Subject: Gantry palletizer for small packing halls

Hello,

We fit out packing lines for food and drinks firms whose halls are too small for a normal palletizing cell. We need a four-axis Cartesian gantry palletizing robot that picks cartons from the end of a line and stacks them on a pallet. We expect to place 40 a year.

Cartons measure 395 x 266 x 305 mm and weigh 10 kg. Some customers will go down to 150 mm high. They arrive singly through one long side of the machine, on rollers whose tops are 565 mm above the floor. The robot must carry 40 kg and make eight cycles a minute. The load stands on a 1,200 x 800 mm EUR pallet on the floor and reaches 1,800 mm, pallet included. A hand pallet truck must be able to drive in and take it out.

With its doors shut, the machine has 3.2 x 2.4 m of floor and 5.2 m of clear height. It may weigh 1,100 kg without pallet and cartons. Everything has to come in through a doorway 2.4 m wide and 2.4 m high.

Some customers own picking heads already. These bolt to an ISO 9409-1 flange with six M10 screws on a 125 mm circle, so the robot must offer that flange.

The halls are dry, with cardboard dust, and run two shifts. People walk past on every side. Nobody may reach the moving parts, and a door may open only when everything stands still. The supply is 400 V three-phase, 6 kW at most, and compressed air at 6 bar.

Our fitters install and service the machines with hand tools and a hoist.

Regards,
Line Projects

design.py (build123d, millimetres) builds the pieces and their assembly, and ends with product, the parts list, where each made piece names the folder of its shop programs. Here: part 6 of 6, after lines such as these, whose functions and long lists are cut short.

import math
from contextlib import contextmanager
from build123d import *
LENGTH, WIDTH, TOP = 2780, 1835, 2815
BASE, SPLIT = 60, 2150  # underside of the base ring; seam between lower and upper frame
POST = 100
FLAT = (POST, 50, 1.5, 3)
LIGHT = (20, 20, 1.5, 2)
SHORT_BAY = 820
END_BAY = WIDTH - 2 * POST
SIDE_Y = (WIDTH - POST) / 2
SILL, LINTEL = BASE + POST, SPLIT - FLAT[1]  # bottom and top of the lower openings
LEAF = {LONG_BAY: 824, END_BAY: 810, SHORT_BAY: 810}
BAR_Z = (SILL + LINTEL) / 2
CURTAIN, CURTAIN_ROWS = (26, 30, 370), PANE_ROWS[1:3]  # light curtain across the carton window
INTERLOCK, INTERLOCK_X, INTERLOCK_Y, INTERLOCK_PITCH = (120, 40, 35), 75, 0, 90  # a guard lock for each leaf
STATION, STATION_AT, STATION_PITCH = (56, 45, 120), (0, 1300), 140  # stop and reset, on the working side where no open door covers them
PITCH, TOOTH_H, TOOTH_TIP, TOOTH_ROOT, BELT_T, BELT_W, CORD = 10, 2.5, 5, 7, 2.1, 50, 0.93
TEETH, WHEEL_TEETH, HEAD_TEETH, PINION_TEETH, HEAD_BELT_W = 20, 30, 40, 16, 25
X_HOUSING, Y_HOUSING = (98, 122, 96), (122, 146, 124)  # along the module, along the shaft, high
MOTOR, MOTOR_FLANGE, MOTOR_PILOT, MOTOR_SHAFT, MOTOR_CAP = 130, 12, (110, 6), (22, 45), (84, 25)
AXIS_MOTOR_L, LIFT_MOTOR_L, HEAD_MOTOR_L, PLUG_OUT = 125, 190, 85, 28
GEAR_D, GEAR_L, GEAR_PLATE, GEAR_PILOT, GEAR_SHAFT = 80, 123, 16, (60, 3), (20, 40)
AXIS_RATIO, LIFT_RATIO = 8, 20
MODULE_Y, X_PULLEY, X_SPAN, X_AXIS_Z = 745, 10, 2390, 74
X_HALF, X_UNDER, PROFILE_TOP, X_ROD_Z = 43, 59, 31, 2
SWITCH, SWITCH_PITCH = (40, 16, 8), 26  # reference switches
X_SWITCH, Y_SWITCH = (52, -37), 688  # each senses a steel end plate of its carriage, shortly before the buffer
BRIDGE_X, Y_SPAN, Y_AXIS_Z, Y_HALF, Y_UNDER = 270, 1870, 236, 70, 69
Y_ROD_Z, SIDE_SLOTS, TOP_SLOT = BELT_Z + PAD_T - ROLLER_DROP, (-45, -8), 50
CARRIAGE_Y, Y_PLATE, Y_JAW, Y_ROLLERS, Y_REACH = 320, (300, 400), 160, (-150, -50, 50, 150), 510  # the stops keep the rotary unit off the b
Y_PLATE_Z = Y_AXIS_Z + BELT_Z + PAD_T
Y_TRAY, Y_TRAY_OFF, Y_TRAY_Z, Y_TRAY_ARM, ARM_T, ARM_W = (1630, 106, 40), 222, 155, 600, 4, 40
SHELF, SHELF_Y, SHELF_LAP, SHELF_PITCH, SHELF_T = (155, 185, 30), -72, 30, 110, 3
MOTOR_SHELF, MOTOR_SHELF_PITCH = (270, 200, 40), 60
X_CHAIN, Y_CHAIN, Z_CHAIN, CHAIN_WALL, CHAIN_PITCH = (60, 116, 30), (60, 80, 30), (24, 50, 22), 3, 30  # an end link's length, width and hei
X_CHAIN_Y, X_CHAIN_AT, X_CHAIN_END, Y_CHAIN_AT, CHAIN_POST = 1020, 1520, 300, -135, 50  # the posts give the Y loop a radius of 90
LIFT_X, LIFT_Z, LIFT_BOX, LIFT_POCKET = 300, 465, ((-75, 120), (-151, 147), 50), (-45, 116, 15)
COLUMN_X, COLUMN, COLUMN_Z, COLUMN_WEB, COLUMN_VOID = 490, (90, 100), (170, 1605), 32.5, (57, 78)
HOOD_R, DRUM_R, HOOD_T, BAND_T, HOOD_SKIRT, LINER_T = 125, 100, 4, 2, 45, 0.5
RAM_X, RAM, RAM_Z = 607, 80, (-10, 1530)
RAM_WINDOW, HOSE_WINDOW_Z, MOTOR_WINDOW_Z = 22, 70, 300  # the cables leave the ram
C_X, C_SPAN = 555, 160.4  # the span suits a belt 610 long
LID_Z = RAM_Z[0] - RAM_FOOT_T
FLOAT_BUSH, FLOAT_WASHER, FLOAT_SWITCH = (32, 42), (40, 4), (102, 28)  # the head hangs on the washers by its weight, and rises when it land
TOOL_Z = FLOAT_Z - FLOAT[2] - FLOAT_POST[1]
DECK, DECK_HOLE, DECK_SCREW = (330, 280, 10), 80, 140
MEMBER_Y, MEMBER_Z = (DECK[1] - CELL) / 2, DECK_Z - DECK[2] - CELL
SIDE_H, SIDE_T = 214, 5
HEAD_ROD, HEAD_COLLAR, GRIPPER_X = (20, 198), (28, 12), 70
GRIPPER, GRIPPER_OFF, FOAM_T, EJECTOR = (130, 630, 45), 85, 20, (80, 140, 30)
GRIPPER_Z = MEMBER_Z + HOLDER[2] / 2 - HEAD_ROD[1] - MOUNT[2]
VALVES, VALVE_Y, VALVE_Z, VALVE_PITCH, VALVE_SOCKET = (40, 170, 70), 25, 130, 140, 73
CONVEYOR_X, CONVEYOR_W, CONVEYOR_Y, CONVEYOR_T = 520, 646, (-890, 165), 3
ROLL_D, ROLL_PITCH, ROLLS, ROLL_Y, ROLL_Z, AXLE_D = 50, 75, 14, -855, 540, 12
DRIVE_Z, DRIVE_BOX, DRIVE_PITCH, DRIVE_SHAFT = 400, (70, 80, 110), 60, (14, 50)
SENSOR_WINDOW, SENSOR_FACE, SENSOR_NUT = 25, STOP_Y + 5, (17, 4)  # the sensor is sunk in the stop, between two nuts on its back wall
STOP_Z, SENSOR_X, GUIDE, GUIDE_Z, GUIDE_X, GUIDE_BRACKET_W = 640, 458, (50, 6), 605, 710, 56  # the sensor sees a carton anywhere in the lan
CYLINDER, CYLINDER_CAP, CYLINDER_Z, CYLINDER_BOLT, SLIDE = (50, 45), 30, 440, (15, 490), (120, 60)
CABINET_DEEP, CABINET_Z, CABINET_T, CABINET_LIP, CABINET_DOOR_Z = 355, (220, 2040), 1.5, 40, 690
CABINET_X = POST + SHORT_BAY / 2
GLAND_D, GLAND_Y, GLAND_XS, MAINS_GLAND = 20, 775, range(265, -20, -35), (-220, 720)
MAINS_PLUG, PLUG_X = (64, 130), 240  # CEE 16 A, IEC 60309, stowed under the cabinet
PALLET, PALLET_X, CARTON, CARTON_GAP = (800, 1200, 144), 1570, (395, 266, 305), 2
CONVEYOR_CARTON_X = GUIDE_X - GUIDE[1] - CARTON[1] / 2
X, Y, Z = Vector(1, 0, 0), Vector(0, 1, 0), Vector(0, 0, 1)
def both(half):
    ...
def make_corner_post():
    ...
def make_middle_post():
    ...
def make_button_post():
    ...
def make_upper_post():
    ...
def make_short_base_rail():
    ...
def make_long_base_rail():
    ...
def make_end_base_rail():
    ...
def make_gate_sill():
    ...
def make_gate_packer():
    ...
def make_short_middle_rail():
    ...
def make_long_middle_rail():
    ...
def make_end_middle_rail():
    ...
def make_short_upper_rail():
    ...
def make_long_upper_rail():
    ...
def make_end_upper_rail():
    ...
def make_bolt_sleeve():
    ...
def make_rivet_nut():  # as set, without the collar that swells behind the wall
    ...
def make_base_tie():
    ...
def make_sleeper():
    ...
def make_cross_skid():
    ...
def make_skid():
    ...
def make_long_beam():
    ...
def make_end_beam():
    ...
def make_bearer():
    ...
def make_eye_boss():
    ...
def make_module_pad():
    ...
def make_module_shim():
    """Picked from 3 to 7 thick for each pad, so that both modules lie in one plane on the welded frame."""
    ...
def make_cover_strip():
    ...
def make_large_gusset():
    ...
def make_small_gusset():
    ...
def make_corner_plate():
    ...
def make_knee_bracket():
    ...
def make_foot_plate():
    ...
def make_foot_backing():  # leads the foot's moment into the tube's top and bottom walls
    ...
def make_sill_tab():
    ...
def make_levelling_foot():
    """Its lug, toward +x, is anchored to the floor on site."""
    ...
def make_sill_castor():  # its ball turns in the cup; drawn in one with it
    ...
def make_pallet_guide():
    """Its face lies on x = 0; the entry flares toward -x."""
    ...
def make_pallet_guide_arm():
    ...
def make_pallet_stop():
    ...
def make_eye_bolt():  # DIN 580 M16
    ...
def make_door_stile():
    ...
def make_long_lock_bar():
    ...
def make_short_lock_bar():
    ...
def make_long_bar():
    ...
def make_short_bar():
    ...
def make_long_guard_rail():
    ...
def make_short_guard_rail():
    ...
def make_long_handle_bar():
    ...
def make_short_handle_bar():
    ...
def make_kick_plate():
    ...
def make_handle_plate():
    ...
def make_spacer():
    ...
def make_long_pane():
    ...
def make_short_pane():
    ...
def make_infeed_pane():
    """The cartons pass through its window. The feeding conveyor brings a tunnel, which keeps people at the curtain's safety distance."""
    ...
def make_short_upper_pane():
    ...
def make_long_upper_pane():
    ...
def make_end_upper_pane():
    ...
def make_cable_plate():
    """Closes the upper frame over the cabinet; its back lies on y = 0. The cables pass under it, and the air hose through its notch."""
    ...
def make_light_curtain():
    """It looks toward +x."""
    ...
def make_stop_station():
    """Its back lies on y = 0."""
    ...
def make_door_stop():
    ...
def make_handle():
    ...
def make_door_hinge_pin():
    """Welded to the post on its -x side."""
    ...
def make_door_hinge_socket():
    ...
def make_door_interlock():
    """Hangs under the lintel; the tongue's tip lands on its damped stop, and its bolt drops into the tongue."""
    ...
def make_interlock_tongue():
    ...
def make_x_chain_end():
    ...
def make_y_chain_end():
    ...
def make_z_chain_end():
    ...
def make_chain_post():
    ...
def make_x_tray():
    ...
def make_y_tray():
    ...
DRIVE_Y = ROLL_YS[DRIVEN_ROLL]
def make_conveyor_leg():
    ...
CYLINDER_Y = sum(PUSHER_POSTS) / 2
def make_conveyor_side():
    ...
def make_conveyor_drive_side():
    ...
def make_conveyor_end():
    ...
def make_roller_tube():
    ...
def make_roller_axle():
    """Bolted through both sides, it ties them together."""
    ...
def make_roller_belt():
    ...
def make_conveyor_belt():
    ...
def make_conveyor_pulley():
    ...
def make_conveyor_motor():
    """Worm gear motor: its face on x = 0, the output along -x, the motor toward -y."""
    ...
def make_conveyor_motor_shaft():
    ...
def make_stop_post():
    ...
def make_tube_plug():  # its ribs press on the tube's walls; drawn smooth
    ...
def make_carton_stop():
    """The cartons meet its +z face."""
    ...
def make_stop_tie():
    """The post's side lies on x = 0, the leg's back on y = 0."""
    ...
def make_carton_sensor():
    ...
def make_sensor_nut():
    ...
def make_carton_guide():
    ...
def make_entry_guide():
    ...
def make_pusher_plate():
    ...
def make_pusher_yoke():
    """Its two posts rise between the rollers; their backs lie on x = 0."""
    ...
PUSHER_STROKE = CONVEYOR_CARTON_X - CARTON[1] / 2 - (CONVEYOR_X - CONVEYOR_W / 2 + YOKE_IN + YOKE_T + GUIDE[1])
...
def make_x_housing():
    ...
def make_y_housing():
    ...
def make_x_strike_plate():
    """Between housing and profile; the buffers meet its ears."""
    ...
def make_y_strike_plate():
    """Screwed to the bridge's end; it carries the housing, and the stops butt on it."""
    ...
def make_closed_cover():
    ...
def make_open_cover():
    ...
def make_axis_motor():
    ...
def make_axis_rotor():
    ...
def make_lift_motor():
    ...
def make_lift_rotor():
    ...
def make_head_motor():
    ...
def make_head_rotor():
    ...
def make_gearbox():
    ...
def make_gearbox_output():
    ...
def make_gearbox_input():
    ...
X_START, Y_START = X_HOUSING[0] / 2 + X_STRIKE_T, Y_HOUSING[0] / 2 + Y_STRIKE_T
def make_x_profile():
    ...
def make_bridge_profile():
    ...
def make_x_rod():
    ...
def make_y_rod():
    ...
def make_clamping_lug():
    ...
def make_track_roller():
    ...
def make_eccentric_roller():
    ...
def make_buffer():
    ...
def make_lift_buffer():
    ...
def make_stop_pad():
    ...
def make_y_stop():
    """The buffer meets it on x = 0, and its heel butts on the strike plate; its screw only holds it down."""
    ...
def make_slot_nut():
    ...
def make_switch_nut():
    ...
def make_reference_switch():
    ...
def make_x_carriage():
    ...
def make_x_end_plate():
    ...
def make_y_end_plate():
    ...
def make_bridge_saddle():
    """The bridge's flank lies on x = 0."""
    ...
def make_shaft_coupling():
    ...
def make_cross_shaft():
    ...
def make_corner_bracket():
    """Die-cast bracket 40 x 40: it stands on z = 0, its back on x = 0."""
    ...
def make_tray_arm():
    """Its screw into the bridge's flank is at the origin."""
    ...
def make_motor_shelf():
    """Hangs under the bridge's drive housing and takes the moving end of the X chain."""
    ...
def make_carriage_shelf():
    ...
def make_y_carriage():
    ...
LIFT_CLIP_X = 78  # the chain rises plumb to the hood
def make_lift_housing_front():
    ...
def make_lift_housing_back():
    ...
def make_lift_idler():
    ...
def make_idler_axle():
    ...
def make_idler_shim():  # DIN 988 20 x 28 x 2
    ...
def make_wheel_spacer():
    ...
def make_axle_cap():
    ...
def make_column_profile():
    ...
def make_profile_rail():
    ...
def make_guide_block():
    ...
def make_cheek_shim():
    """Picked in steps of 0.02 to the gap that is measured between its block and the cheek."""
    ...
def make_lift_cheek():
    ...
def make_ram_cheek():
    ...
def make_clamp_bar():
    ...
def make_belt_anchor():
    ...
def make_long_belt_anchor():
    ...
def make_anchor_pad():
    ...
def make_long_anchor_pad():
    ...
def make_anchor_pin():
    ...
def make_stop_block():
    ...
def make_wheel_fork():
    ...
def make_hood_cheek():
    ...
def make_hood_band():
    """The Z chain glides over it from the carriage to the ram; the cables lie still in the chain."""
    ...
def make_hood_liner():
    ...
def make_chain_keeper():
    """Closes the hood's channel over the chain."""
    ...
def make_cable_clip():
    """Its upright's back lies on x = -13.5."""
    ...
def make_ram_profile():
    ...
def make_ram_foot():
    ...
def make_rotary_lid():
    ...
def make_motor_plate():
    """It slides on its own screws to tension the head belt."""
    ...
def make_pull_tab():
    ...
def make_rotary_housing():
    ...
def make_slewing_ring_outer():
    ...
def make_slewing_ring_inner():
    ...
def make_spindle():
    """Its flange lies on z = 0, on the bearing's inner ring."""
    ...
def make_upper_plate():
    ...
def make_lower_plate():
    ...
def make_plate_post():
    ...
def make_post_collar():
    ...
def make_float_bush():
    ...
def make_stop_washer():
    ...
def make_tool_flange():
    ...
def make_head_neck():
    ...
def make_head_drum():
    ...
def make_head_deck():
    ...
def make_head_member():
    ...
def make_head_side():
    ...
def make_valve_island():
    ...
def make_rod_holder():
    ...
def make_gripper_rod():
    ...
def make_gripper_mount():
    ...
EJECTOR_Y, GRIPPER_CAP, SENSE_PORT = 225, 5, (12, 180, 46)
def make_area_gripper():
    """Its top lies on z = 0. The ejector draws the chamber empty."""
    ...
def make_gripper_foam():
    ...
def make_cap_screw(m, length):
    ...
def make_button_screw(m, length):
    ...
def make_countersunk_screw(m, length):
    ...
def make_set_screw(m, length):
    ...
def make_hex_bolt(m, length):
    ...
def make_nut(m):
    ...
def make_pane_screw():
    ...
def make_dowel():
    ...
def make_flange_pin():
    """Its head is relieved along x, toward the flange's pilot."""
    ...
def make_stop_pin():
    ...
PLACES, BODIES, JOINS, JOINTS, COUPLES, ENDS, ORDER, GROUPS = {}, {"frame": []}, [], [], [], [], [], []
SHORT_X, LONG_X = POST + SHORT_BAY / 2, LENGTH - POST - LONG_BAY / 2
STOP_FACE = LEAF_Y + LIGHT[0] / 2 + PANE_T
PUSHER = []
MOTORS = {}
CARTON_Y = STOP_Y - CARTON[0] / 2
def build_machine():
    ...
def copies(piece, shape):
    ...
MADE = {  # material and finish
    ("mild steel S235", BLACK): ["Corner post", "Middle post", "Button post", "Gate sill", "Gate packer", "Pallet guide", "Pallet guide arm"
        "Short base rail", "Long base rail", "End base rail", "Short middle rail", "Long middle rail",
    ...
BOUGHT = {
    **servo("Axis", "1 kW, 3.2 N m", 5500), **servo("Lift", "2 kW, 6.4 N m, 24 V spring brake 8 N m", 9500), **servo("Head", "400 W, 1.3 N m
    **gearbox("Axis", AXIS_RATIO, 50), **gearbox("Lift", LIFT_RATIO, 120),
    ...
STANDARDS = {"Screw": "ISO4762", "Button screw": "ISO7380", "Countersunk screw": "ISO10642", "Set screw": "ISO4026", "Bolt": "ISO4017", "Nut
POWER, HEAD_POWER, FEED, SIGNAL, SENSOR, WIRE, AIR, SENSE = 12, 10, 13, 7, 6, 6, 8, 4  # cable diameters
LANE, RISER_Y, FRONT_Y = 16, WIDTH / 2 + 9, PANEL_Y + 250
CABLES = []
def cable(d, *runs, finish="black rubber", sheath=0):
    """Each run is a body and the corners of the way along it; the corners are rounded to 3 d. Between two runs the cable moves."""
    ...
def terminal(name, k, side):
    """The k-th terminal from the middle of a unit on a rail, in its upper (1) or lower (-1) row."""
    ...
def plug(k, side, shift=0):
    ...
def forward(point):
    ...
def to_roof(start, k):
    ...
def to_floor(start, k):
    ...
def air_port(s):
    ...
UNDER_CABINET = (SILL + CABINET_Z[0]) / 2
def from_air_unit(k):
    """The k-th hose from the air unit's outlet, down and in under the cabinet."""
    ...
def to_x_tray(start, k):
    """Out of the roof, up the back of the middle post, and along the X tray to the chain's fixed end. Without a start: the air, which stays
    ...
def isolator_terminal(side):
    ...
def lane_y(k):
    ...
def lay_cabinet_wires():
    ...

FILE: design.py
def lay_frame_cables():
    feed, (x, y), pe = isolator_terminal(-1), (CABINET_X + MAINS_GLAND[0], MAINS_GLAND[1]), terminal("Terminal row", -3.5, -1)
    to_plug = [(x, y, MAINS_PLUG[0] / 2), (PLUG_X - 10, y, MAINS_PLUG[0] / 2)]
    cable(FEED, ("frame", feed, (x, y, feed.Z), *to_plug))
    cable(WIRE, ("frame", *to_plug[::-1], (x, y, CABINET_DOOR_Z), forward(pe) - Z * 400, forward(pe), pe), finish="green plastic", sheath=FEED)  # its earth core passes no switch
    air_in = air_port(-1)
    cable(AIR, ("frame", air_in, air_in - X * 30, (air_in.X - 30, air_in.Y, AIR), (air_in.X - 30, air_in.Y + 60, AIR)), finish="blue plastic")
    way, x, y = to_floor(terminal("Motion controller", -2.5, -1), 1)
    switch = air_port(-1) + Vector(8, 0, -22)
    cable(SENSOR, ("frame", *way, (x, y, UNDER_CABINET), (x, switch.Y, UNDER_CABINET), (switch.X, switch.Y, UNDER_CABINET), switch))
    valve = Vector(CONVEYOR_X - CONVEYOR_W / 2 + CYLINDER_CAP + 30, CYLINDER_Y, CYLINDER_Z - 35)
    *way, last = from_air_unit(1)
    cable(AIR, ("frame", *way, (last[0], CYLINDER_Y, UNDER_CABINET), (valve.X, valve.Y, UNDER_CABINET), valve), finish="blue plastic")
    way, x, y = to_floor(terminal("Motion controller", 2.5, -1), 4)
    cable(SENSOR, ("frame", *way, (x, y, SILL + 8), (x, valve.Y, SILL + 8), (valve.X + 40, valve.Y, SILL + 8), valve + X * 40))
    way, x, y = to_floor(plug(4, 1), 2)
    box = Vector(CONVEYOR_X + CONVEYOR_W / 2 + 125, DRIVE_Y - 130, DRIVE_Z - 15)
    cable(SIGNAL, ("frame", *way, (x, y, SILL + 8), (box.X, y - 100, SILL + 8), (box.X, box.Y, SILL + 8), box))
    way, x, y = to_floor(terminal("Motion controller", 3.5, -1), 3)
    eye = Vector(SENSOR_X, SENSOR_FACE + 55, STOP_Z)
    cable(SENSOR, ("frame", *way, (x, y, SILL + 8), (eye.X, eye.Y + 20, SILL + 8), eye + Y * 20, eye))
    x, over = CABINET_X + GLAND_XS[6], SPLIT + FLAT[1] + 12
    socket = Vector(X_PULLEY, MODULE_Y + X_HOUSING[1] / 2 + GEAR_L + AXIS_MOTOR_L - 30, TOP + X_AXIS_Z - MOTOR / 2 - PLUG_OUT)
    cable(POWER, ("frame", *to_roof(plug(0, 1), 6), (x, GLAND_Y, over), (x, RISER_Y, over), (X_PULLEY, RISER_Y, over), (X_PULLEY, RISER_Y, socket.Z - 220), socket - Z * 70, socket))
    x, inside, z = CABINET_X + GLAND_XS[7], END_BAY / 2 - 4, LINTEL + FLAT[1] / 2
    switch = Vector(X_PULLEY + X_START + X_SWITCH[0], MODULE_Y + X_HALF + SWITCH[2] / 2, TOP + X_AXIS_Z + X_SWITCH[1] - SWITCH[1] / 2)
    way = to_roof(terminal("Motion controller", 2.5, 1), 7)
    cable(SENSOR, ("frame", *way, (x, GLAND_Y, z + 10), (x - 60, inside, z + 10), (x - 60, inside, TOP - POST - 10), (switch.X, switch.Y, TOP - POST - 10), switch))
    x, way = CABINET_X + GLAND_XS[8], to_roof(terminal("Safety relay", 1, 1), 8)
    face, low, edge = POST / 2 + INTERLOCK_Y + INTERLOCK[1] / 2, LINTEL - INTERLOCK[2] / 2, POST + 4
    inlet, outlet = INTERLOCK_X + 35, INTERLOCK_X - 35  # the locks are wired one to the next
    cable(SENSOR, ("frame", *way, (x, GLAND_Y, z), (x - 60, inside, z), (edge, inside, z), (edge, inlet + 60, z), (edge, inlet, low), (face, inlet, low)))
    cable(SENSOR, ("frame", (face, outlet, low), (edge, outlet, low), (edge, -outlet, low), (face, -outlet, low)))
    near = face - WIDTH / 2
    way = [(edge, -inlet, low), (edge, -inlet - 60, z), (edge, -inside, z), (LONG_X - inlet - 60, -inside, z), (LONG_X - inlet, -inside, low)]
    cable(SENSOR, ("frame", (face, -inlet, low), *way, (LONG_X - inlet, near, low)))
    cable(SENSOR, ("frame", *[(LONG_X + x, y, low) for x, y in ((-outlet, near), (-outlet, -inside), (outlet, -inside), (outlet, near))]))
    x, z = CABINET_X + GLAND_XS[4], z - 10
    way = [*to_roof(terminal("Safety relay", 0, 1), 4), (x, GLAND_Y, z), (x - 60, inside, z), (edge, inside, z), (edge, -inside, z)]  # one sheath for curtain and station
    top, y = BAR_Z + sum(CURTAIN_ROWS) / 2 + CURTAIN[2] / 2, STOP_FACE - SIDE_Y + CURTAIN[1] - 6
    for x in [SHORT_X + u for u in both((LEAF[SHORT_BAY] - LIGHT[0]) / 2)]:
        cable(SENSOR, ("frame", *way, *[(x, -inside, z)] * (x > SHORT_X), (x, -inside, top + 120), (x, y, top + 40), (x, y, top)))
    box = Vector(POST / 2 + STATION_AT[0] + STATION[0] / 2, -WIDTH / 2 - 20, STATION_AT[1])
    x = POST + 2.5  # out between the post and the guard
    cable(SENSE, ("frame", *way, (x, -inside, box.Z), (x, box.Y, box.Z), box))


def lay_axis_cables():
    shelf = TOP + Y_AXIS_Z - Y_HOUSING[2] / 2 - MOTOR_SHELF[2] + 13
    step, tray, deck = shelf + MOTOR_SHELF[2] - 4, TOP + Y_TRAY_Z + 13, TOP + Y_PLATE_Z + CHAIN_POST + 12

    def onto_bridge(k):
        return [(BRIDGE_X + 330, lane_y(k), shelf), (BRIDGE_X + 170, lane_y(k), shelf)]

    def to_carriage(start, k):
        x, y = BRIDGE_X - Y_TRAY_OFF + (3.5 - k) * LANE, lane_y(k)
        bridge = ("bridge", *onto_bridge(k), (BRIDGE_X + 85, y, step), (x, y, step), (x, Y_TRAY[0] / 2, step), (x, Y_TRAY[0] / 2 - 100, tray), (x, Y_CHAIN_AT - Y_CHAIN[0] / 2, tray))
        return [to_x_tray(start, k), bridge], [(x, CARRIAGE_Y + SHELF_Y - SHELF[1] / 2, deck), (x, CARRIAGE_Y + 40, deck)]

    def to_ram(start, k, y):
        """In the Z chain over the hood, and down into the ram."""
        runs, carriage = to_carriage(start, k)
        y, top, r, wheel = CARRIAGE_Y + y, TOP + LIFT_Z + LIFT_BOX[1][1] + 18, DRUM_R + LINER_T + Z_CHAIN[2] / 2, TOP + WHEEL_Z[1]
        back, clip = LIFT_X + LIFT_BOX[0][0] - 20, LIFT_X + LIFT_CLIP_X
        carriage += [(carriage[-1][0], CARRIAGE_Y + 40, deck + 80), (back, y, top - 100), (back, y, top), (clip, y, top), (clip, y, top + 45)]
        hood = [(COLUMN_X - r, y, wheel - 5)] + [(COLUMN_X - r / math.cos(math.pi / 12) * math.cos(a), y, wheel + r / math.cos(math.pi / 12) * math.sin(a)) for a in [math.radians(15 + 30 * n) for n in range(6)]]
        return runs + [("carriage", *carriage), ("column", *hood, (COLUMN_X + r, y, wheel - 5))], [(RAM_X - 13, y, TOP + RAM_Z[1] + 40), (RAM_X - 13, y, TOP + RAM_Z[1] - 50)]

    socket = Vector(BRIDGE_X + Y_HOUSING[1] / 2 + GEAR_L + AXIS_MOTOR_L - 30, Y_SPAN / 2, TOP + Y_AXIS_Z + MOTOR / 2 + PLUG_OUT)
    turn_x = BRIDGE_X + 135
    cable(POWER, to_x_tray(plug(1, 1), 1), ("bridge", onto_bridge(1)[0], (turn_x, lane_y(1), shelf), (turn_x, lane_y(1), socket.Z + 45), socket + Z * 45, socket))
    switch = Vector(BRIDGE_X - TOP_SLOT, Y_SWITCH + SWITCH[0] / 2, TOP + Y_AXIS_Z + PROFILE_TOP + SWITCH[2] / 2)
    under = [(BRIDGE_X + 100, lane_y(0), shelf), (BRIDGE_X + 100, lane_y(2), step), (switch.X - 60, lane_y(2), step), switch + Vector(-60, 20, 0), switch + Y * 20, switch]
    cable(SENSOR, to_x_tray(terminal("Motion controller", 1.5, 1), 0), ("bridge", onto_bridge(0)[0], *under))
    runs, carriage = to_carriage(plug(2, 1), 2)
    socket = Vector(LIFT_X, CARRIAGE_Y + LIFT_BOX[2] + GEAR_L + LIFT_MOTOR_L - 30, TOP + LIFT_Z + MOTOR / 2 + PLUG_OUT)
    cable(POWER, *runs, ("carriage", *carriage, (socket.X - 90, socket.Y - 80, socket.Z + 45), socket + Z * 45, socket))
    runs, ram = to_ram(plug(3, 1), 3, 9)
    socket, window = Vector(C_X + C_SPAN, CARRIAGE_Y + MOTOR / 2 + PLUG_OUT, TOP + LID_Z + GEAR_L + HEAD_MOTOR_L - 30), Vector(RAM_X, CARRIAGE_Y + RAM / 2 - 2, TOP + MOTOR_WINDOW_Z)
    slope = Vector(0, 1, -0.8)
    cable(HEAD_POWER, *runs, ("ram", *ram, window - slope * 29 + Z * 200, window - slope * 29, window + slope * 60, socket + Y * 45, socket))
    level, port_x = TOP + MEMBER_Z, C_X + DECK[0] / 2 + SIDE_T + VALVES[0] + 12

    def port(k):
        return Vector(port_x, CARRIAGE_Y + VALVE_Y + 24 * k, level + VALVE_Z - 101)

    def socket(s):
        return Vector(port_x - 12 - VALVES[0] / 2, CARRIAGE_Y + VALVE_Y + s * VALVE_SOCKET, level + VALVE_Z - VALVES[2] / 2 - 14)

    for d, start, k, y, side, end, finish in ((AIR, None, 4, -10, -4, port(-2), "blue plastic"), (SIGNAL, terminal("Motion controller", 0.5, 1), 5, -1, 4, socket(-1), "black rubber")):
        runs, ram = to_ram(start, k, y)
        y = CARRIAGE_Y + side
        window, slope = Vector(RAM_X - RAM / 2 + 2, y, TOP + HOSE_WINDOW_Z), Vector(-1, 0, -1)
        ram += [window - slope * 24 + Z * 150, window - slope * 24, window + slope * (window.X - C_X), (C_X, y, TOP + LID_Z)]
        head = [(C_X, y, TOP + TOOL_Z), (C_X, y, level - 5), (max(end.X - 50, C_X + DECK[0] / 2), y, level - 5), (end.X, end.Y, level - 5), end]
        cable(d, *runs, ("ram", *ram), ("tool", *head), finish=finish)
    switch, end = Vector(C_X + FLOAT_SWITCH[0], CARRIAGE_Y + FLOAT_SWITCH[1], TOP + TOOL_Z - SWITCH[2]), socket(1)
    cable(SENSE, ("tool", switch, switch - Z * 40, (end.X, end.Y + 30, switch.Z - 40), (end.X, end.Y + 30, end.Z - 30), end - Z * 30, end))
    for s, supply, sensing in ((-1, 1, -1), (1, 2, 0)):
        inlet = Vector(C_X + s * GRIPPER_X, CARRIAGE_Y + GRIPPER_OFF + EJECTOR_Y - EJECTOR[1] / 2, TOP + GRIPPER_Z + EJECTOR[2] / 2)
        z, y = level - 75 - 6 * s, inlet.Y - 27
        cable(AIR, ("tool", port(supply), (port_x, port(supply).Y, z), (port_x, y, z), (inlet.X, y, z), (inlet.X, y, inlet.Z), inlet), finish="blue plastic")
        chamber = Vector(inlet.X, CARRIAGE_Y + GRIPPER_OFF, TOP + GRIPPER_Z) + SENSE_PORT
        cable(SENSE, ("tool", port(sensing), (port_x, port(sensing).Y, z - 20), (port_x, chamber.Y, z - 20), (chamber.X, chamber.Y, z - 20), chamber), finish="blue plastic")


if __name__ == "__main__":
    build_machine()
    lay_cabinet_wires()
    lay_frame_cables()
    lay_axis_cables()
    assembly = Compound(children=[
        *copies("Cross skid", make_cross_skid()),  # Cross skid
        *copies("Skid", make_skid()),  # Skid
        *copies("Base tie", make_base_tie()),  # Base tie

        *copies("Middle post", make_middle_post()),  # Middle post
        *copies("Short base rail", make_short_base_rail()),  # Short base rail
        *copies("Long base rail", make_long_base_rail()),  # Long base rail
        *copies("Button post", make_button_post()),  # Button post
        *copies("Corner post", make_corner_post()),  # Corner post
        *copies("End base rail", make_end_base_rail()),  # End base rail
        *copies("Sleeper", make_sleeper()),  # Sleeper
        *copies("Foot backing", make_foot_backing()),  # Foot backing
        *copies("Foot plate", make_foot_plate()),  # Foot plate
        *copies("Door stop", make_door_stop()),  # Door stop
        *copies("Pallet guide arm", make_pallet_guide_arm()),  # Pallet guide arm
        *copies("Pallet guide", make_pallet_guide()),  # Pallet guide
        *copies("Pallet stop", make_pallet_stop()),  # Pallet stop
        *copies("Conveyor leg", make_conveyor_leg()),  # Conveyor leg
        *copies("Stop post", make_stop_post()),  # Stop post
        *copies("Stop tie", make_stop_tie()),  # Stop tie
        *copies("Carton stop", make_carton_stop()),  # Carton stop
        *copies("Short middle rail", make_short_middle_rail()),  # Short middle rail
        *copies("Long middle rail", make_long_middle_rail()),  # Long middle rail
        *copies("End middle rail", make_end_middle_rail()),  # End middle rail
        *copies("Corner plate", make_corner_plate()),  # Corner plate
        *copies("Door stile", make_door_stile()),  # Door stile
        *copies("Long bar", make_long_bar()),  # Long bar
        *copies("Long lock bar", make_long_lock_bar()),  # Long lock bar
        *copies("Door hinge pin", make_door_hinge_pin()),  # Door hinge pin
        *copies("Door hinge socket", make_door_hinge_socket()),  # Door hinge socket
        *copies("Long handle bar", make_long_handle_bar()),  # Long handle bar
        *copies("Handle plate", make_handle_plate()),  # Handle plate
        *copies("Gate packer", make_gate_packer()),  # Gate packer
        *copies("Gate sill", make_gate_sill()),  # Gate sill
        *copies("Sill tab", make_sill_tab()),  # Sill tab
        *copies("Short bar", make_short_bar()),  # Short bar
        *copies("Short lock bar", make_short_lock_bar()),  # Short lock bar
        *copies("Short handle bar", make_short_handle_bar()),  # Short handle bar
        *copies("Tube plug", make_tube_plug()),  # Tube plug
        *copies("Rivet nut", make_rivet_nut()),  # Rivet nut
        *copies("Stop station", make_stop_station()),  # Stop station
        *copies("Levelling foot", make_levelling_foot()),  # Levelling foot
        *copies("Knee bracket", make_knee_bracket()),  # Knee bracket
        *copies("Long pane", make_long_pane()),  # Long pane
        *copies("Pane screw", make_pane_screw()),  # Pane screw
        *copies("Interlock tongue", make_interlock_tongue()),  # Interlock tongue
        *copies("Handle", make_handle()),  # Handle
        *copies("Door interlock", make_door_interlock()),  # Door interlock
        *copies("Sill castor", make_sill_castor()),  # Sill castor
        *copies("Short pane", make_short_pane()),  # Short pane
        *copies("Conveyor side", make_conveyor_side()),  # Conveyor side
        *copies("Pusher cylinder", make_pusher_cylinder()),  # Pusher cylinder
        *copies("Pusher slide", make_pusher_slide()),  # Pusher slide
        *copies("Pusher yoke", make_pusher_yoke()),  # Pusher yoke
        *copies("Roller tube", make_roller_tube()),  # Roller tube
        *copies("Roller axle", make_roller_axle()),  # Roller axle
        *copies("Roller belt", make_roller_belt()),  # Roller belt
        *copies("Conveyor drive side", make_conveyor_drive_side()),  # Conveyor drive side
        *copies("Conveyor motor", make_conveyor_motor()),  # Conveyor motor
        *copies("Conveyor motor shaft", make_conveyor_motor_shaft()),  # Conveyor motor shaft
        *copies("Conveyor pulley", make_conveyor_pulley()),  # Conveyor pulley
        *copies("Conveyor belt", make_conveyor_belt()),  # Conveyor belt
        *copies("Conveyor end", make_conveyor_end()),  # Conveyor end
        *copies("Guide post", make_guide_post()),  # Guide post
        *copies("Entry guide", make_entry_guide()),  # Entry guide
        *copies("Pusher plate", make_pusher_plate()),  # Pusher plate
        *copies("Guide bracket", make_guide_bracket()),  # Guide bracket
        *copies("Carton guide", make_carton_guide()),  # Carton guide
        *copies("Carton sensor", make_carton_sensor()),  # Carton sensor
        *copies("Sensor nut", make_sensor_nut()),  # Sensor nut
        *copies("Bolt sleeve", make_bolt_sleeve()),  # Bolt sleeve
        *copies("Upper post", make_upper_post()),  # Upper post
        *copies("Short upper rail", make_short_upper_rail()),  # Short upper rail
        *copies("Long upper rail", make_long_upper_rail()),  # Long upper rail
        *copies("End upper rail", make_end_upper_rail()),  # End upper rail
        *copies("Long beam", make_long_beam()),  # Long beam
        *copies("End beam", make_end_beam()),  # End beam
        *copies("Eye boss", make_eye_boss()),  # Eye boss
        *copies("Bearer", make_bearer()),  # Bearer
        *copies("Module pad", make_module_pad()),  # Module pad
        *copies("Small gusset", make_small_gusset()),  # Small gusset
        *copies("Large gusset", make_large_gusset()),  # Large gusset
        *copies("Mains plug", make_mains_plug()),  # Mains plug
        *copies("Cabinet floor", make_cabinet_floor()),  # Cabinet floor
        *copies("Cabinet side", make_cabinet_side()),  # Cabinet side
        *copies("Cabinet back", make_cabinet_back()),  # Cabinet back
        *copies("Panel standoff", make_panel_standoff()),  # Panel standoff
        *copies("Cabinet apron", make_cabinet_apron()),  # Cabinet apron
        *copies("Sealing frame", make_sealing_frame()),  # Sealing frame
        *copies("Cabinet roof", make_cabinet_roof()),  # Cabinet roof
        *copies("Door gasket", make_door_gasket()),  # Door gasket
        *copies("Roof vent", make_roof_vent()),  # Roof vent
        *copies("Cable gland", make_cable_gland()),  # Cable gland
        *copies("Gland nut", make_gland_nut()),  # Gland nut
        *copies("Cabinet fan", make_cabinet_fan()),  # Cabinet fan
        *copies("Fan filter", make_fan_filter()),  # Fan filter
        *copies("Isolator", make_isolator()),  # Isolator
        *copies("Isolator handle", make_isolator_handle()),  # Isolator handle
        *copies("Air unit", make_air_unit()),  # Air unit
        *copies("Spacer", make_spacer()),  # Spacer
        *copies("Earth lug", make_earth_lug()),  # Earth lug
        *copies("Spring washer", make_spring_washer()),  # Spring washer
        *copies("Mounting panel", make_mounting_panel()),  # Mounting panel
        *copies("Servo drive", make_servo_drive()),  # Servo drive
        *copies("Conveyor inverter", make_conveyor_inverter()),  # Conveyor inverter
        *copies("Mains filter", make_mains_filter()),  # Mains filter
        *copies("Braking resistor", make_braking_resistor()),  # Braking resistor
        *copies("DIN rail", make_din_rail()),  # DIN rail
        *copies("Motion controller", make_motion_controller()),  # Motion controller
        *copies("Power supply", make_power_supply()),  # Power supply
        *copies("Safety relay", make_safety_relay()),  # Safety relay
        *copies("Terminal row", make_terminal_row()),  # Terminal row
        *copies("Breaker row", make_breaker_row()),  # Breaker row
        *copies("Contactor pair", make_contactor_pair()),  # Contactor pair
        *copies("Cabinet door", make_cabinet_door()),  # Cabinet door
        *copies("Earth stud", make_earth_stud()),  # Earth stud
        *copies("Cabinet lock", make_cabinet_lock()),  # Cabinet lock
        *copies("Lock spindle", make_lock_spindle()),  # Lock spindle
        *copies("Panel nut", make_panel_nut()),  # Panel nut
        *copies("Lock tongue", make_lock_tongue()),  # Lock tongue
        *copies("Stop button", make_stop_button()),  # Stop button
        *copies("Touch panel", make_touch_panel()),  # Touch panel
        *copies("Module shim", make_module_shim()),  # Module shim
        *copies("X profile", make_x_profile()),  # X profile
        *copies("X rod", make_x_rod()),  # X rod
        *copies("X carriage", make_x_carriage()),  # X carriage
        *copies("Track roller", make_track_roller()),  # Track roller
        *copies("Eccentric roller", make_eccentric_roller()),  # Eccentric roller
        *copies("Belt pad", make_belt_pad()),  # Belt pad
        *copies("Belt jaw", make_belt_jaw()),  # Belt jaw
        *copies("X end plate", make_x_end_plate()),  # X end plate
        *copies("Buffer", make_buffer()),  # Buffer
        *copies("Bridge saddle", make_bridge_saddle()),  # Bridge saddle
        *copies("X strike plate", make_x_strike_plate()),  # X strike plate
        *copies("X housing", make_x_housing()),  # X housing
        *copies("X shaft", make_x_shaft()),  # X shaft
        *copies("Key", make_key()),  # Key
        *copies("Belt pulley", make_belt_pulley()),  # Belt pulley
        *copies("Shaft bearing inner", make_shaft_bearing_inner()),  # Shaft bearing inner
        *copies("Shaft bearing outer", make_shaft_bearing_outer()),  # Shaft bearing outer
        *copies("Closed cover", make_closed_cover()),  # Closed cover
        *copies("Open cover", make_open_cover()),  # Open cover
        *copies("Short shaft", make_short_shaft()),  # Short shaft
        *copies("X belt", make_x_belt()),  # X belt
        *copies("Clamping lug", make_clamping_lug()),  # Clamping lug
        *copies("Cover strip", make_cover_strip()),  # Cover strip
        *copies("Shaft coupling", make_shaft_coupling()),  # Shaft coupling
        *copies("Cross shaft", make_cross_shaft()),  # Cross shaft
        *copies("Axis gearbox", make_gearbox()),  # Axis gearbox
        *copies("Axis gearbox output", make_gearbox_output()),  # Axis gearbox output
        *copies("Axis gearbox input", make_gearbox_input()),  # Axis gearbox input
        *copies("Axis motor", make_axis_motor()),  # Axis motor
        *copies("Axis rotor", make_axis_rotor()),  # Axis rotor
        *copies("Reference switch", make_reference_switch()),  # Reference switch
        *copies("Eye bolt", make_eye_bolt()),  # Eye bolt
        *copies("X tray", make_x_tray()),  # X tray
        *copies("X chain end", make_x_chain_end()),  # X chain end
        *copies("Bridge profile", make_bridge_profile()),  # Bridge profile
        *copies("Y rod", make_y_rod()),  # Y rod
        *copies("Slot nut", make_slot_nut()),  # Slot nut
        *copies("Switch nut", make_switch_nut()),  # Switch nut
        *copies("Y carriage", make_y_carriage()),  # Y carriage
        *copies("Y belt pad", make_y_belt_pad()),  # Y belt pad
        *copies("Y belt jaw", make_y_belt_jaw()),  # Y belt jaw
        *copies("Y end plate", make_y_end_plate()),  # Y end plate
        *copies("Lift housing back", make_lift_housing_back()),  # Lift housing back
        *copies("Idler axle", make_idler_axle()),  # Idler axle
        *copies("Lift idler", make_lift_idler()),  # Lift idler
        *copies("Idler bearing inner", make_idler_bearing_inner()),  # Idler bearing inner
        *copies("Idler bearing outer", make_idler_bearing_outer()),  # Idler bearing outer
        *copies("Idler shim", make_idler_shim()),  # Idler shim
        *copies("Lift belt loop", make_lift_belt_loop()),  # Lift belt loop
        *copies("Lift housing front", make_lift_housing_front()),  # Lift housing front
        *copies("Lift gearbox", make_gearbox()),  # Lift gearbox
        *copies("Lift gearbox output", make_gearbox_output()),  # Lift gearbox output
        *copies("Lift gearbox input", make_gearbox_input()),  # Lift gearbox input
        *copies("Lift motor", make_lift_motor()),  # Lift motor
        *copies("Lift rotor", make_lift_rotor()),  # Lift rotor
        *copies("Cable clip", make_cable_clip()),  # Cable clip
        *copies("Z chain end", make_z_chain_end()),  # Z chain end
        *copies("Corner bracket", make_corner_bracket()),  # Corner bracket
        *copies("Carriage shelf", make_carriage_shelf()),  # Carriage shelf
        *copies("Chain post", make_chain_post()),  # Chain post
        *copies("Y chain end", make_y_chain_end()),  # Y chain end
        *copies("Y stop", make_y_stop()),  # Y stop
        *copies("Y strike plate", make_y_strike_plate()),  # Y strike plate
        *copies("Y housing", make_y_housing()),  # Y housing
        *copies("Y shaft", make_y_shaft()),  # Y shaft
        *copies("Pulley spacer", make_pulley_spacer()),  # Pulley spacer
        *copies("Y belt", make_y_belt()),  # Y belt
        *copies("Motor shelf", make_motor_shelf()),  # Motor shelf
        *copies("Tray arm", make_tray_arm()),  # Tray arm
        *copies("Y tray", make_y_tray()),  # Y tray
        *copies("Column profile", make_column_profile()),  # Column profile
        *copies("Profile rail", make_profile_rail()),  # Profile rail
        *copies("Guide block", make_guide_block()),  # Guide block
        *copies("Cheek shim", make_cheek_shim()),  # Cheek shim
        *copies("Stop block", make_stop_block()),  # Stop block
        *copies("Lift buffer", make_lift_buffer()),  # Lift buffer
        *copies("Telescope wheel", make_telescope_wheel()),  # Telescope wheel
        *copies("Wheel spacer", make_wheel_spacer()),  # Wheel spacer
        *copies("Wheel fork", make_wheel_fork()),  # Wheel fork
        *copies("Axle cap", make_axle_cap()),  # Axle cap
        *copies("Hood cheek", make_hood_cheek()),  # Hood cheek
        *copies("Hood band", make_hood_band()),  # Hood band
        *copies("Hood liner", make_hood_liner()),  # Hood liner
        *copies("Chain keeper", make_chain_keeper()),  # Chain keeper
        *copies("Clamp bar", make_clamp_bar()),  # Clamp bar
        *copies("Lift cheek", make_lift_cheek()),  # Lift cheek
        *copies("Ram cheek", make_ram_cheek()),  # Ram cheek
        *copies("Telescope belt", make_telescope_belt()),  # Telescope belt
        *copies("Anchor pin", make_anchor_pin()),  # Anchor pin
        *copies("Long belt anchor", make_long_belt_anchor()),  # Long belt anchor
        *copies("Belt anchor", make_belt_anchor()),  # Belt anchor
        *copies("Lift belt", make_lift_belt()),  # Lift belt
        *copies("Long anchor pad", make_long_anchor_pad()),  # Long anchor pad
        *copies("Anchor pad", make_anchor_pad()),  # Anchor pad
        *copies("Ram profile", make_ram_profile()),  # Ram profile
        *copies("Ram foot", make_ram_foot()),  # Ram foot
        *copies("Rotary housing", make_rotary_housing()),  # Rotary housing
        *copies("Slewing ring outer", make_slewing_ring_outer()),  # Slewing ring outer
        *copies("Slewing ring inner", make_slewing_ring_inner()),  # Slewing ring inner
        *copies("Spindle", make_spindle()),  # Spindle
        *copies("Short key", make_short_key()),  # Short key
        *copies("Head pulley", make_head_pulley()),  # Head pulley
        *copies("Stop pad", make_stop_pad()),  # Stop pad
        *copies("Motor plate", make_motor_plate()),  # Motor plate
        *copies("Pull tab", make_pull_tab()),  # Pull tab
        *copies("Head pinion", make_head_pinion()),  # Head pinion
        *copies("Head motor", make_head_motor()),  # Head motor
        *copies("Head rotor", make_head_rotor()),  # Head rotor
        *copies("Head belt", make_head_belt()),  # Head belt
        *copies("Rotary lid", make_rotary_lid()),  # Rotary lid
        *copies("Dowel", make_dowel()),  # Dowel
        *copies("Upper plate", make_upper_plate()),  # Upper plate
        *copies("Stop pin", make_stop_pin()),  # Stop pin
        *copies("Plate post", make_plate_post()),  # Plate post
        *copies("Post collar", make_post_collar()),  # Post collar
        *copies("Tool flange", make_tool_flange()),  # Tool flange
        *copies("Lower plate", make_lower_plate()),  # Lower plate
        *copies("Float bush", make_float_bush()),  # Float bush
        *copies("Stop washer", make_stop_washer()),  # Stop washer
        *copies("Head neck", make_head_neck()),  # Head neck
        *copies("Flange pin", make_flange_pin()),  # Flange pin
        *copies("Head drum", make_head_drum()),  # Head drum
        *copies("Head deck", make_head_deck()),  # Head deck
        *copies("Head member", make_head_member()),  # Head member
        *copies("Head side", make_head_side()),  # Head side
        *copies("Valve island", make_valve_island()),  # Valve island
        *copies("Rod holder", make_rod_holder()),  # Rod holder
        *copies("Gripper rod", make_gripper_rod()),  # Gripper rod
        *copies("Gripper mount", make_gripper_mount()),  # Gripper mount
        *copies("Area gripper", make_area_gripper()),  # Area gripper
        *copies("Gripper foam", make_gripper_foam()),  # Gripper foam
        *copies("Short guard rail", make_short_guard_rail()),  # Short guard rail
        *copies("Kick plate", make_kick_plate()),  # Kick plate
        *copies("Infeed pane", make_infeed_pane()),  # Infeed pane
        *copies("Curtain sender", make_light_curtain()),  # Curtain sender
        *copies("Curtain receiver", make_light_curtain()),  # Curtain receiver
        *copies("Long guard rail", make_long_guard_rail()),  # Long guard rail
        *copies("Short upper pane", make_short_upper_pane()),  # Short upper pane
        *copies("Long upper pane", make_long_upper_pane()),  # Long upper pane
        *copies("End upper pane", make_end_upper_pane()),  # End upper pane
        *copies("Cable plate", make_cable_plate()),  # Cable plate
        *copies("Pallet", make_pallet()),  # Pallet
        *copies("Carton", make_carton()),  # Carton
        *copies("Bolt M5x12", make_hex_bolt(5, 12)),  # Bolt M5x12
        *copies("Bolt M5x16", make_hex_bolt(5, 16)),  # Bolt M5x16
        *copies("Bolt M5x20", make_hex_bolt(5, 20)),  # Bolt M5x20
        *copies("Bolt M6x10", make_hex_bolt(6, 10)),  # Bolt M6x10
        *copies("Bolt M6x12", make_hex_bolt(6, 12)),  # Bolt M6x12
        *copies("Bolt M6x16", make_hex_bolt(6, 16)),  # Bolt M6x16
        *copies("Bolt M6x25", make_hex_bolt(6, 25)),  # Bolt M6x25
        *copies("Bolt M8x16", make_hex_bolt(8, 16)),  # Bolt M8x16
        *copies("Bolt M8x20", make_hex_bolt(8, 20)),  # Bolt M8x20
        *copies("Bolt M10x25", make_hex_bolt(10, 25)),  # Bolt M10x25
        *copies("Bolt M10x110", make_hex_bolt(10, 110)),  # Bolt M10x110
        *copies("Button screw M4x6", make_button_screw(4, 6)),  # Button screw M4x6
        *copies("Button screw M5x10", make_button_screw(5, 10)),  # Button screw M5x10
        *copies("Button screw M5x16", make_button_screw(5, 16)),  # Button screw M5x16
        *copies("Button screw M6x14", make_button_screw(6, 14)),  # Button screw M6x14
        *copies("Button screw M6x16", make_button_screw(6, 16)),  # Button screw M6x16
        *copies("Button screw M8x20", make_button_screw(8, 20)),  # Button screw M8x20
        *copies("Countersunk screw M6x12", make_countersunk_screw(6, 12)),  # Countersunk screw M6x12
        *copies("Countersunk screw M6x20", make_countersunk_screw(6, 20)),  # Countersunk screw M6x20
        *copies("Countersunk screw M6x25", make_countersunk_screw(6, 25)),  # Countersunk screw M6x25
        *copies("Countersunk screw M8x25", make_countersunk_screw(8, 25)),  # Countersunk screw M8x25
        *copies("Countersunk screw M10x25", make_countersunk_screw(10, 25)),  # Countersunk screw M10x25
        *copies("Nut M5", make_nut(5)),  # Nut M5
        *copies("Nut M6", make_nut(6)),  # Nut M6
        *copies("Nut M8", make_nut(8)),  # Nut M8
        *copies("Nut M10", make_nut(10)),  # Nut M10
        *copies("Nut M12", make_nut(12)),  # Nut M12
        *copies("Nut M16", make_nut(16)),  # Nut M16
        *copies("Screw M4x6", make_cap_screw(4, 6)),  # Screw M4x6
        *copies("Screw M4x12", make_cap_screw(4, 12)),  # Screw M4x12
        *copies("Screw M4x14", make_cap_screw(4, 14)),  # Screw M4x14
        *copies("Screw M4x16", make_cap_screw(4, 16)),  # Screw M4x16
        *copies("Screw M4x20", make_cap_screw(4, 20)),  # Screw M4x20
        *copies("Screw M5x12", make_cap_screw(5, 12)),  # Screw M5x12
        *copies("Screw M5x16", make_cap_screw(5, 16)),  # Screw M5x16
        *copies("Screw M5x20", make_cap_screw(5, 20)),  # Screw M5x20
        *copies("Screw M5x25", make_cap_screw(5, 25)),  # Screw M5x25
        *copies("Screw M5x45", make_cap_screw(5, 45)),  # Screw M5x45
        *copies("Screw M5x60", make_cap_screw(5, 60)),  # Screw M5x60
        *copies("Screw M5x80", make_cap_screw(5, 80)),  # Screw M5x80
        *copies("Screw M6x12", make_cap_screw(6, 12)),  # Screw M6x12
        *copies("Screw M6x16", make_cap_screw(6, 16)),  # Screw M6x16
        *copies("Screw M6x20", make_cap_screw(6, 20)),  # Screw M6x20
        *copies("Screw M6x25", make_cap_screw(6, 25)),  # Screw M6x25
        *copies("Screw M6x30", make_cap_screw(6, 30)),  # Screw M6x30
        *copies("Screw M6x35", make_cap_screw(6, 35)),  # Screw M6x35
        *copies("Screw M6x40", make_cap_screw(6, 40)),  # Screw M6x40
        *copies("Screw M6x50", make_cap_screw(6, 50)),  # Screw M6x50
        *copies("Screw M6x130", make_cap_screw(6, 130)),  # Screw M6x130
        *copies("Screw M8x14", make_cap_screw(8, 14)),  # Screw M8x14
        *copies("Screw M8x16", make_cap_screw(8, 16)),  # Screw M8x16
        *copies("Screw M8x20", make_cap_screw(8, 20)),  # Screw M8x20
        *copies("Screw M8x25", make_cap_screw(8, 25)),  # Screw M8x25
        *copies("Screw M8x30", make_cap_screw(8, 30)),  # Screw M8x30
        *copies("Screw M8x35", make_cap_screw(8, 35)),  # Screw M8x35
        *copies("Screw M8x40", make_cap_screw(8, 40)),  # Screw M8x40
        *copies("Screw M8x45", make_cap_screw(8, 45)),  # Screw M8x45
        *copies("Screw M8x50", make_cap_screw(8, 50)),  # Screw M8x50
        *copies("Screw M8x60", make_cap_screw(8, 60)),  # Screw M8x60
        *copies("Screw M8x130", make_cap_screw(8, 130)),  # Screw M8x130
        *copies("Set screw M5x8", make_set_screw(5, 8)),  # Set screw M5x8
    ])

    fasteners = {name: {"bought": f"{STANDARDS[kind]} {size}"} for name in PLACES for kind, _, size in [name.rpartition(" ")] if kind in STANDARDS and size[0] == "M"}
    belt_pull = 0.95 * AXIS_RATIO / (TEETH * PITCH / 2000 / math.pi)  # newtons for each N m of a motor
    gripping_z = TOP + GRIPPER_Z - GRIPPER[2] - FOAM_T
    pick = {"Y": CARTON_Y - CARRIAGE_Y - GRIPPER_OFF, "X": CONVEYOR_CARTON_X - C_X}
    product = {
        "name": "Four-axis Cartesian gantry palletizer",
        "yearly": 40,
        "pieces": {**{name: {"folder": name.lower().replace(" ", "_"), "material": material, "finish": finish} for (material, finish), names in MADE.items() for name in names}, **BOUGHT, **fasteners},
        "bodies": BODIES,
        "joins": JOINS,
        "joints": JOINTS,
        "stops": ENDS,
        "couples": COUPLES,
        "drives": [  # X and Y speed up at 1.5 m/s2 with the head raised; with it lowered, the Y rollers allow 0.5
            {"joint": "X", "by": MOTORS["X"], "rated": round(3.2 * belt_pull), "peak": round(8 * belt_pull), "speed": 1200},
            {"joint": "Y", "by": MOTORS["Y"], "rated": round(3.2 * belt_pull), "peak": round(8 * belt_pull), "speed": 1000},
            {"joint": "Z", "by": MOTORS["Z"], "rated": 3400, "peak": 5000, "speed": 500, "brake": True},  # the twelve teeth in mesh bear 5500; the brake holds 5000, twice the loaded column
            {"joint": "C", "by": MOTORS["C"], "rated": 55, "peak": 100, "speed": 180},
            {"joint": "conveyor", "by": ["Conveyor motor-1", "Conveyor motor shaft-1"], "rated": 9, "peak": 15, "speed": 840},
            {"joint": "pusher", "by": PUSHER, "rated": 260, "peak": 295, "speed": 300}],  # sliding 40 kg across the rollers takes 120
        "tools": [{"on": "Area gripper-1", "at": [C_X, CARRIAGE_Y, gripping_z], "payload_kg": 40}],
        "cables": CABLES,
        "order": ORDER,
        "show": [
            {"move": {**pick, "conveyor": 720, "pusher": PUSHER_STROKE}, "seconds": 0.8},
            {"move": {"Z": (ROLL_Z + ROLL_D / 2 + CARTON[2] + 2 - gripping_z) / 2, "pusher": 0}, "seconds": 1.2},
            {"move": {"Z": -200}, "seconds": 0.8},
            {"move": {"X": PALLET_X + CARTON[0] / 2 - C_X + GRIPPER_OFF, "Y": -PALLET[1] / 2 + CARTON[1] / 2 - CARRIAGE_Y, "C": 90}, "seconds": 1.3},
            {"move": {"Z": (PALLET[2] + 4 * CARTON[2] - gripping_z) / 2}, "seconds": 0.6},
            {"move": {"Z": 0}, "seconds": 0.8},
            {"move": {"X": 0, "Y": 0, "C": 0}, "seconds": 1.3}],
        "beside": ["Pallet-1"],  # it stands loose on the floor inside the frame
        "spec": {"grams": 800000, "volts": 400, "watts": 6000, "size": [None, None, 4645], "mates": [["Tool flange-1", "PCD 125"]]},
    }
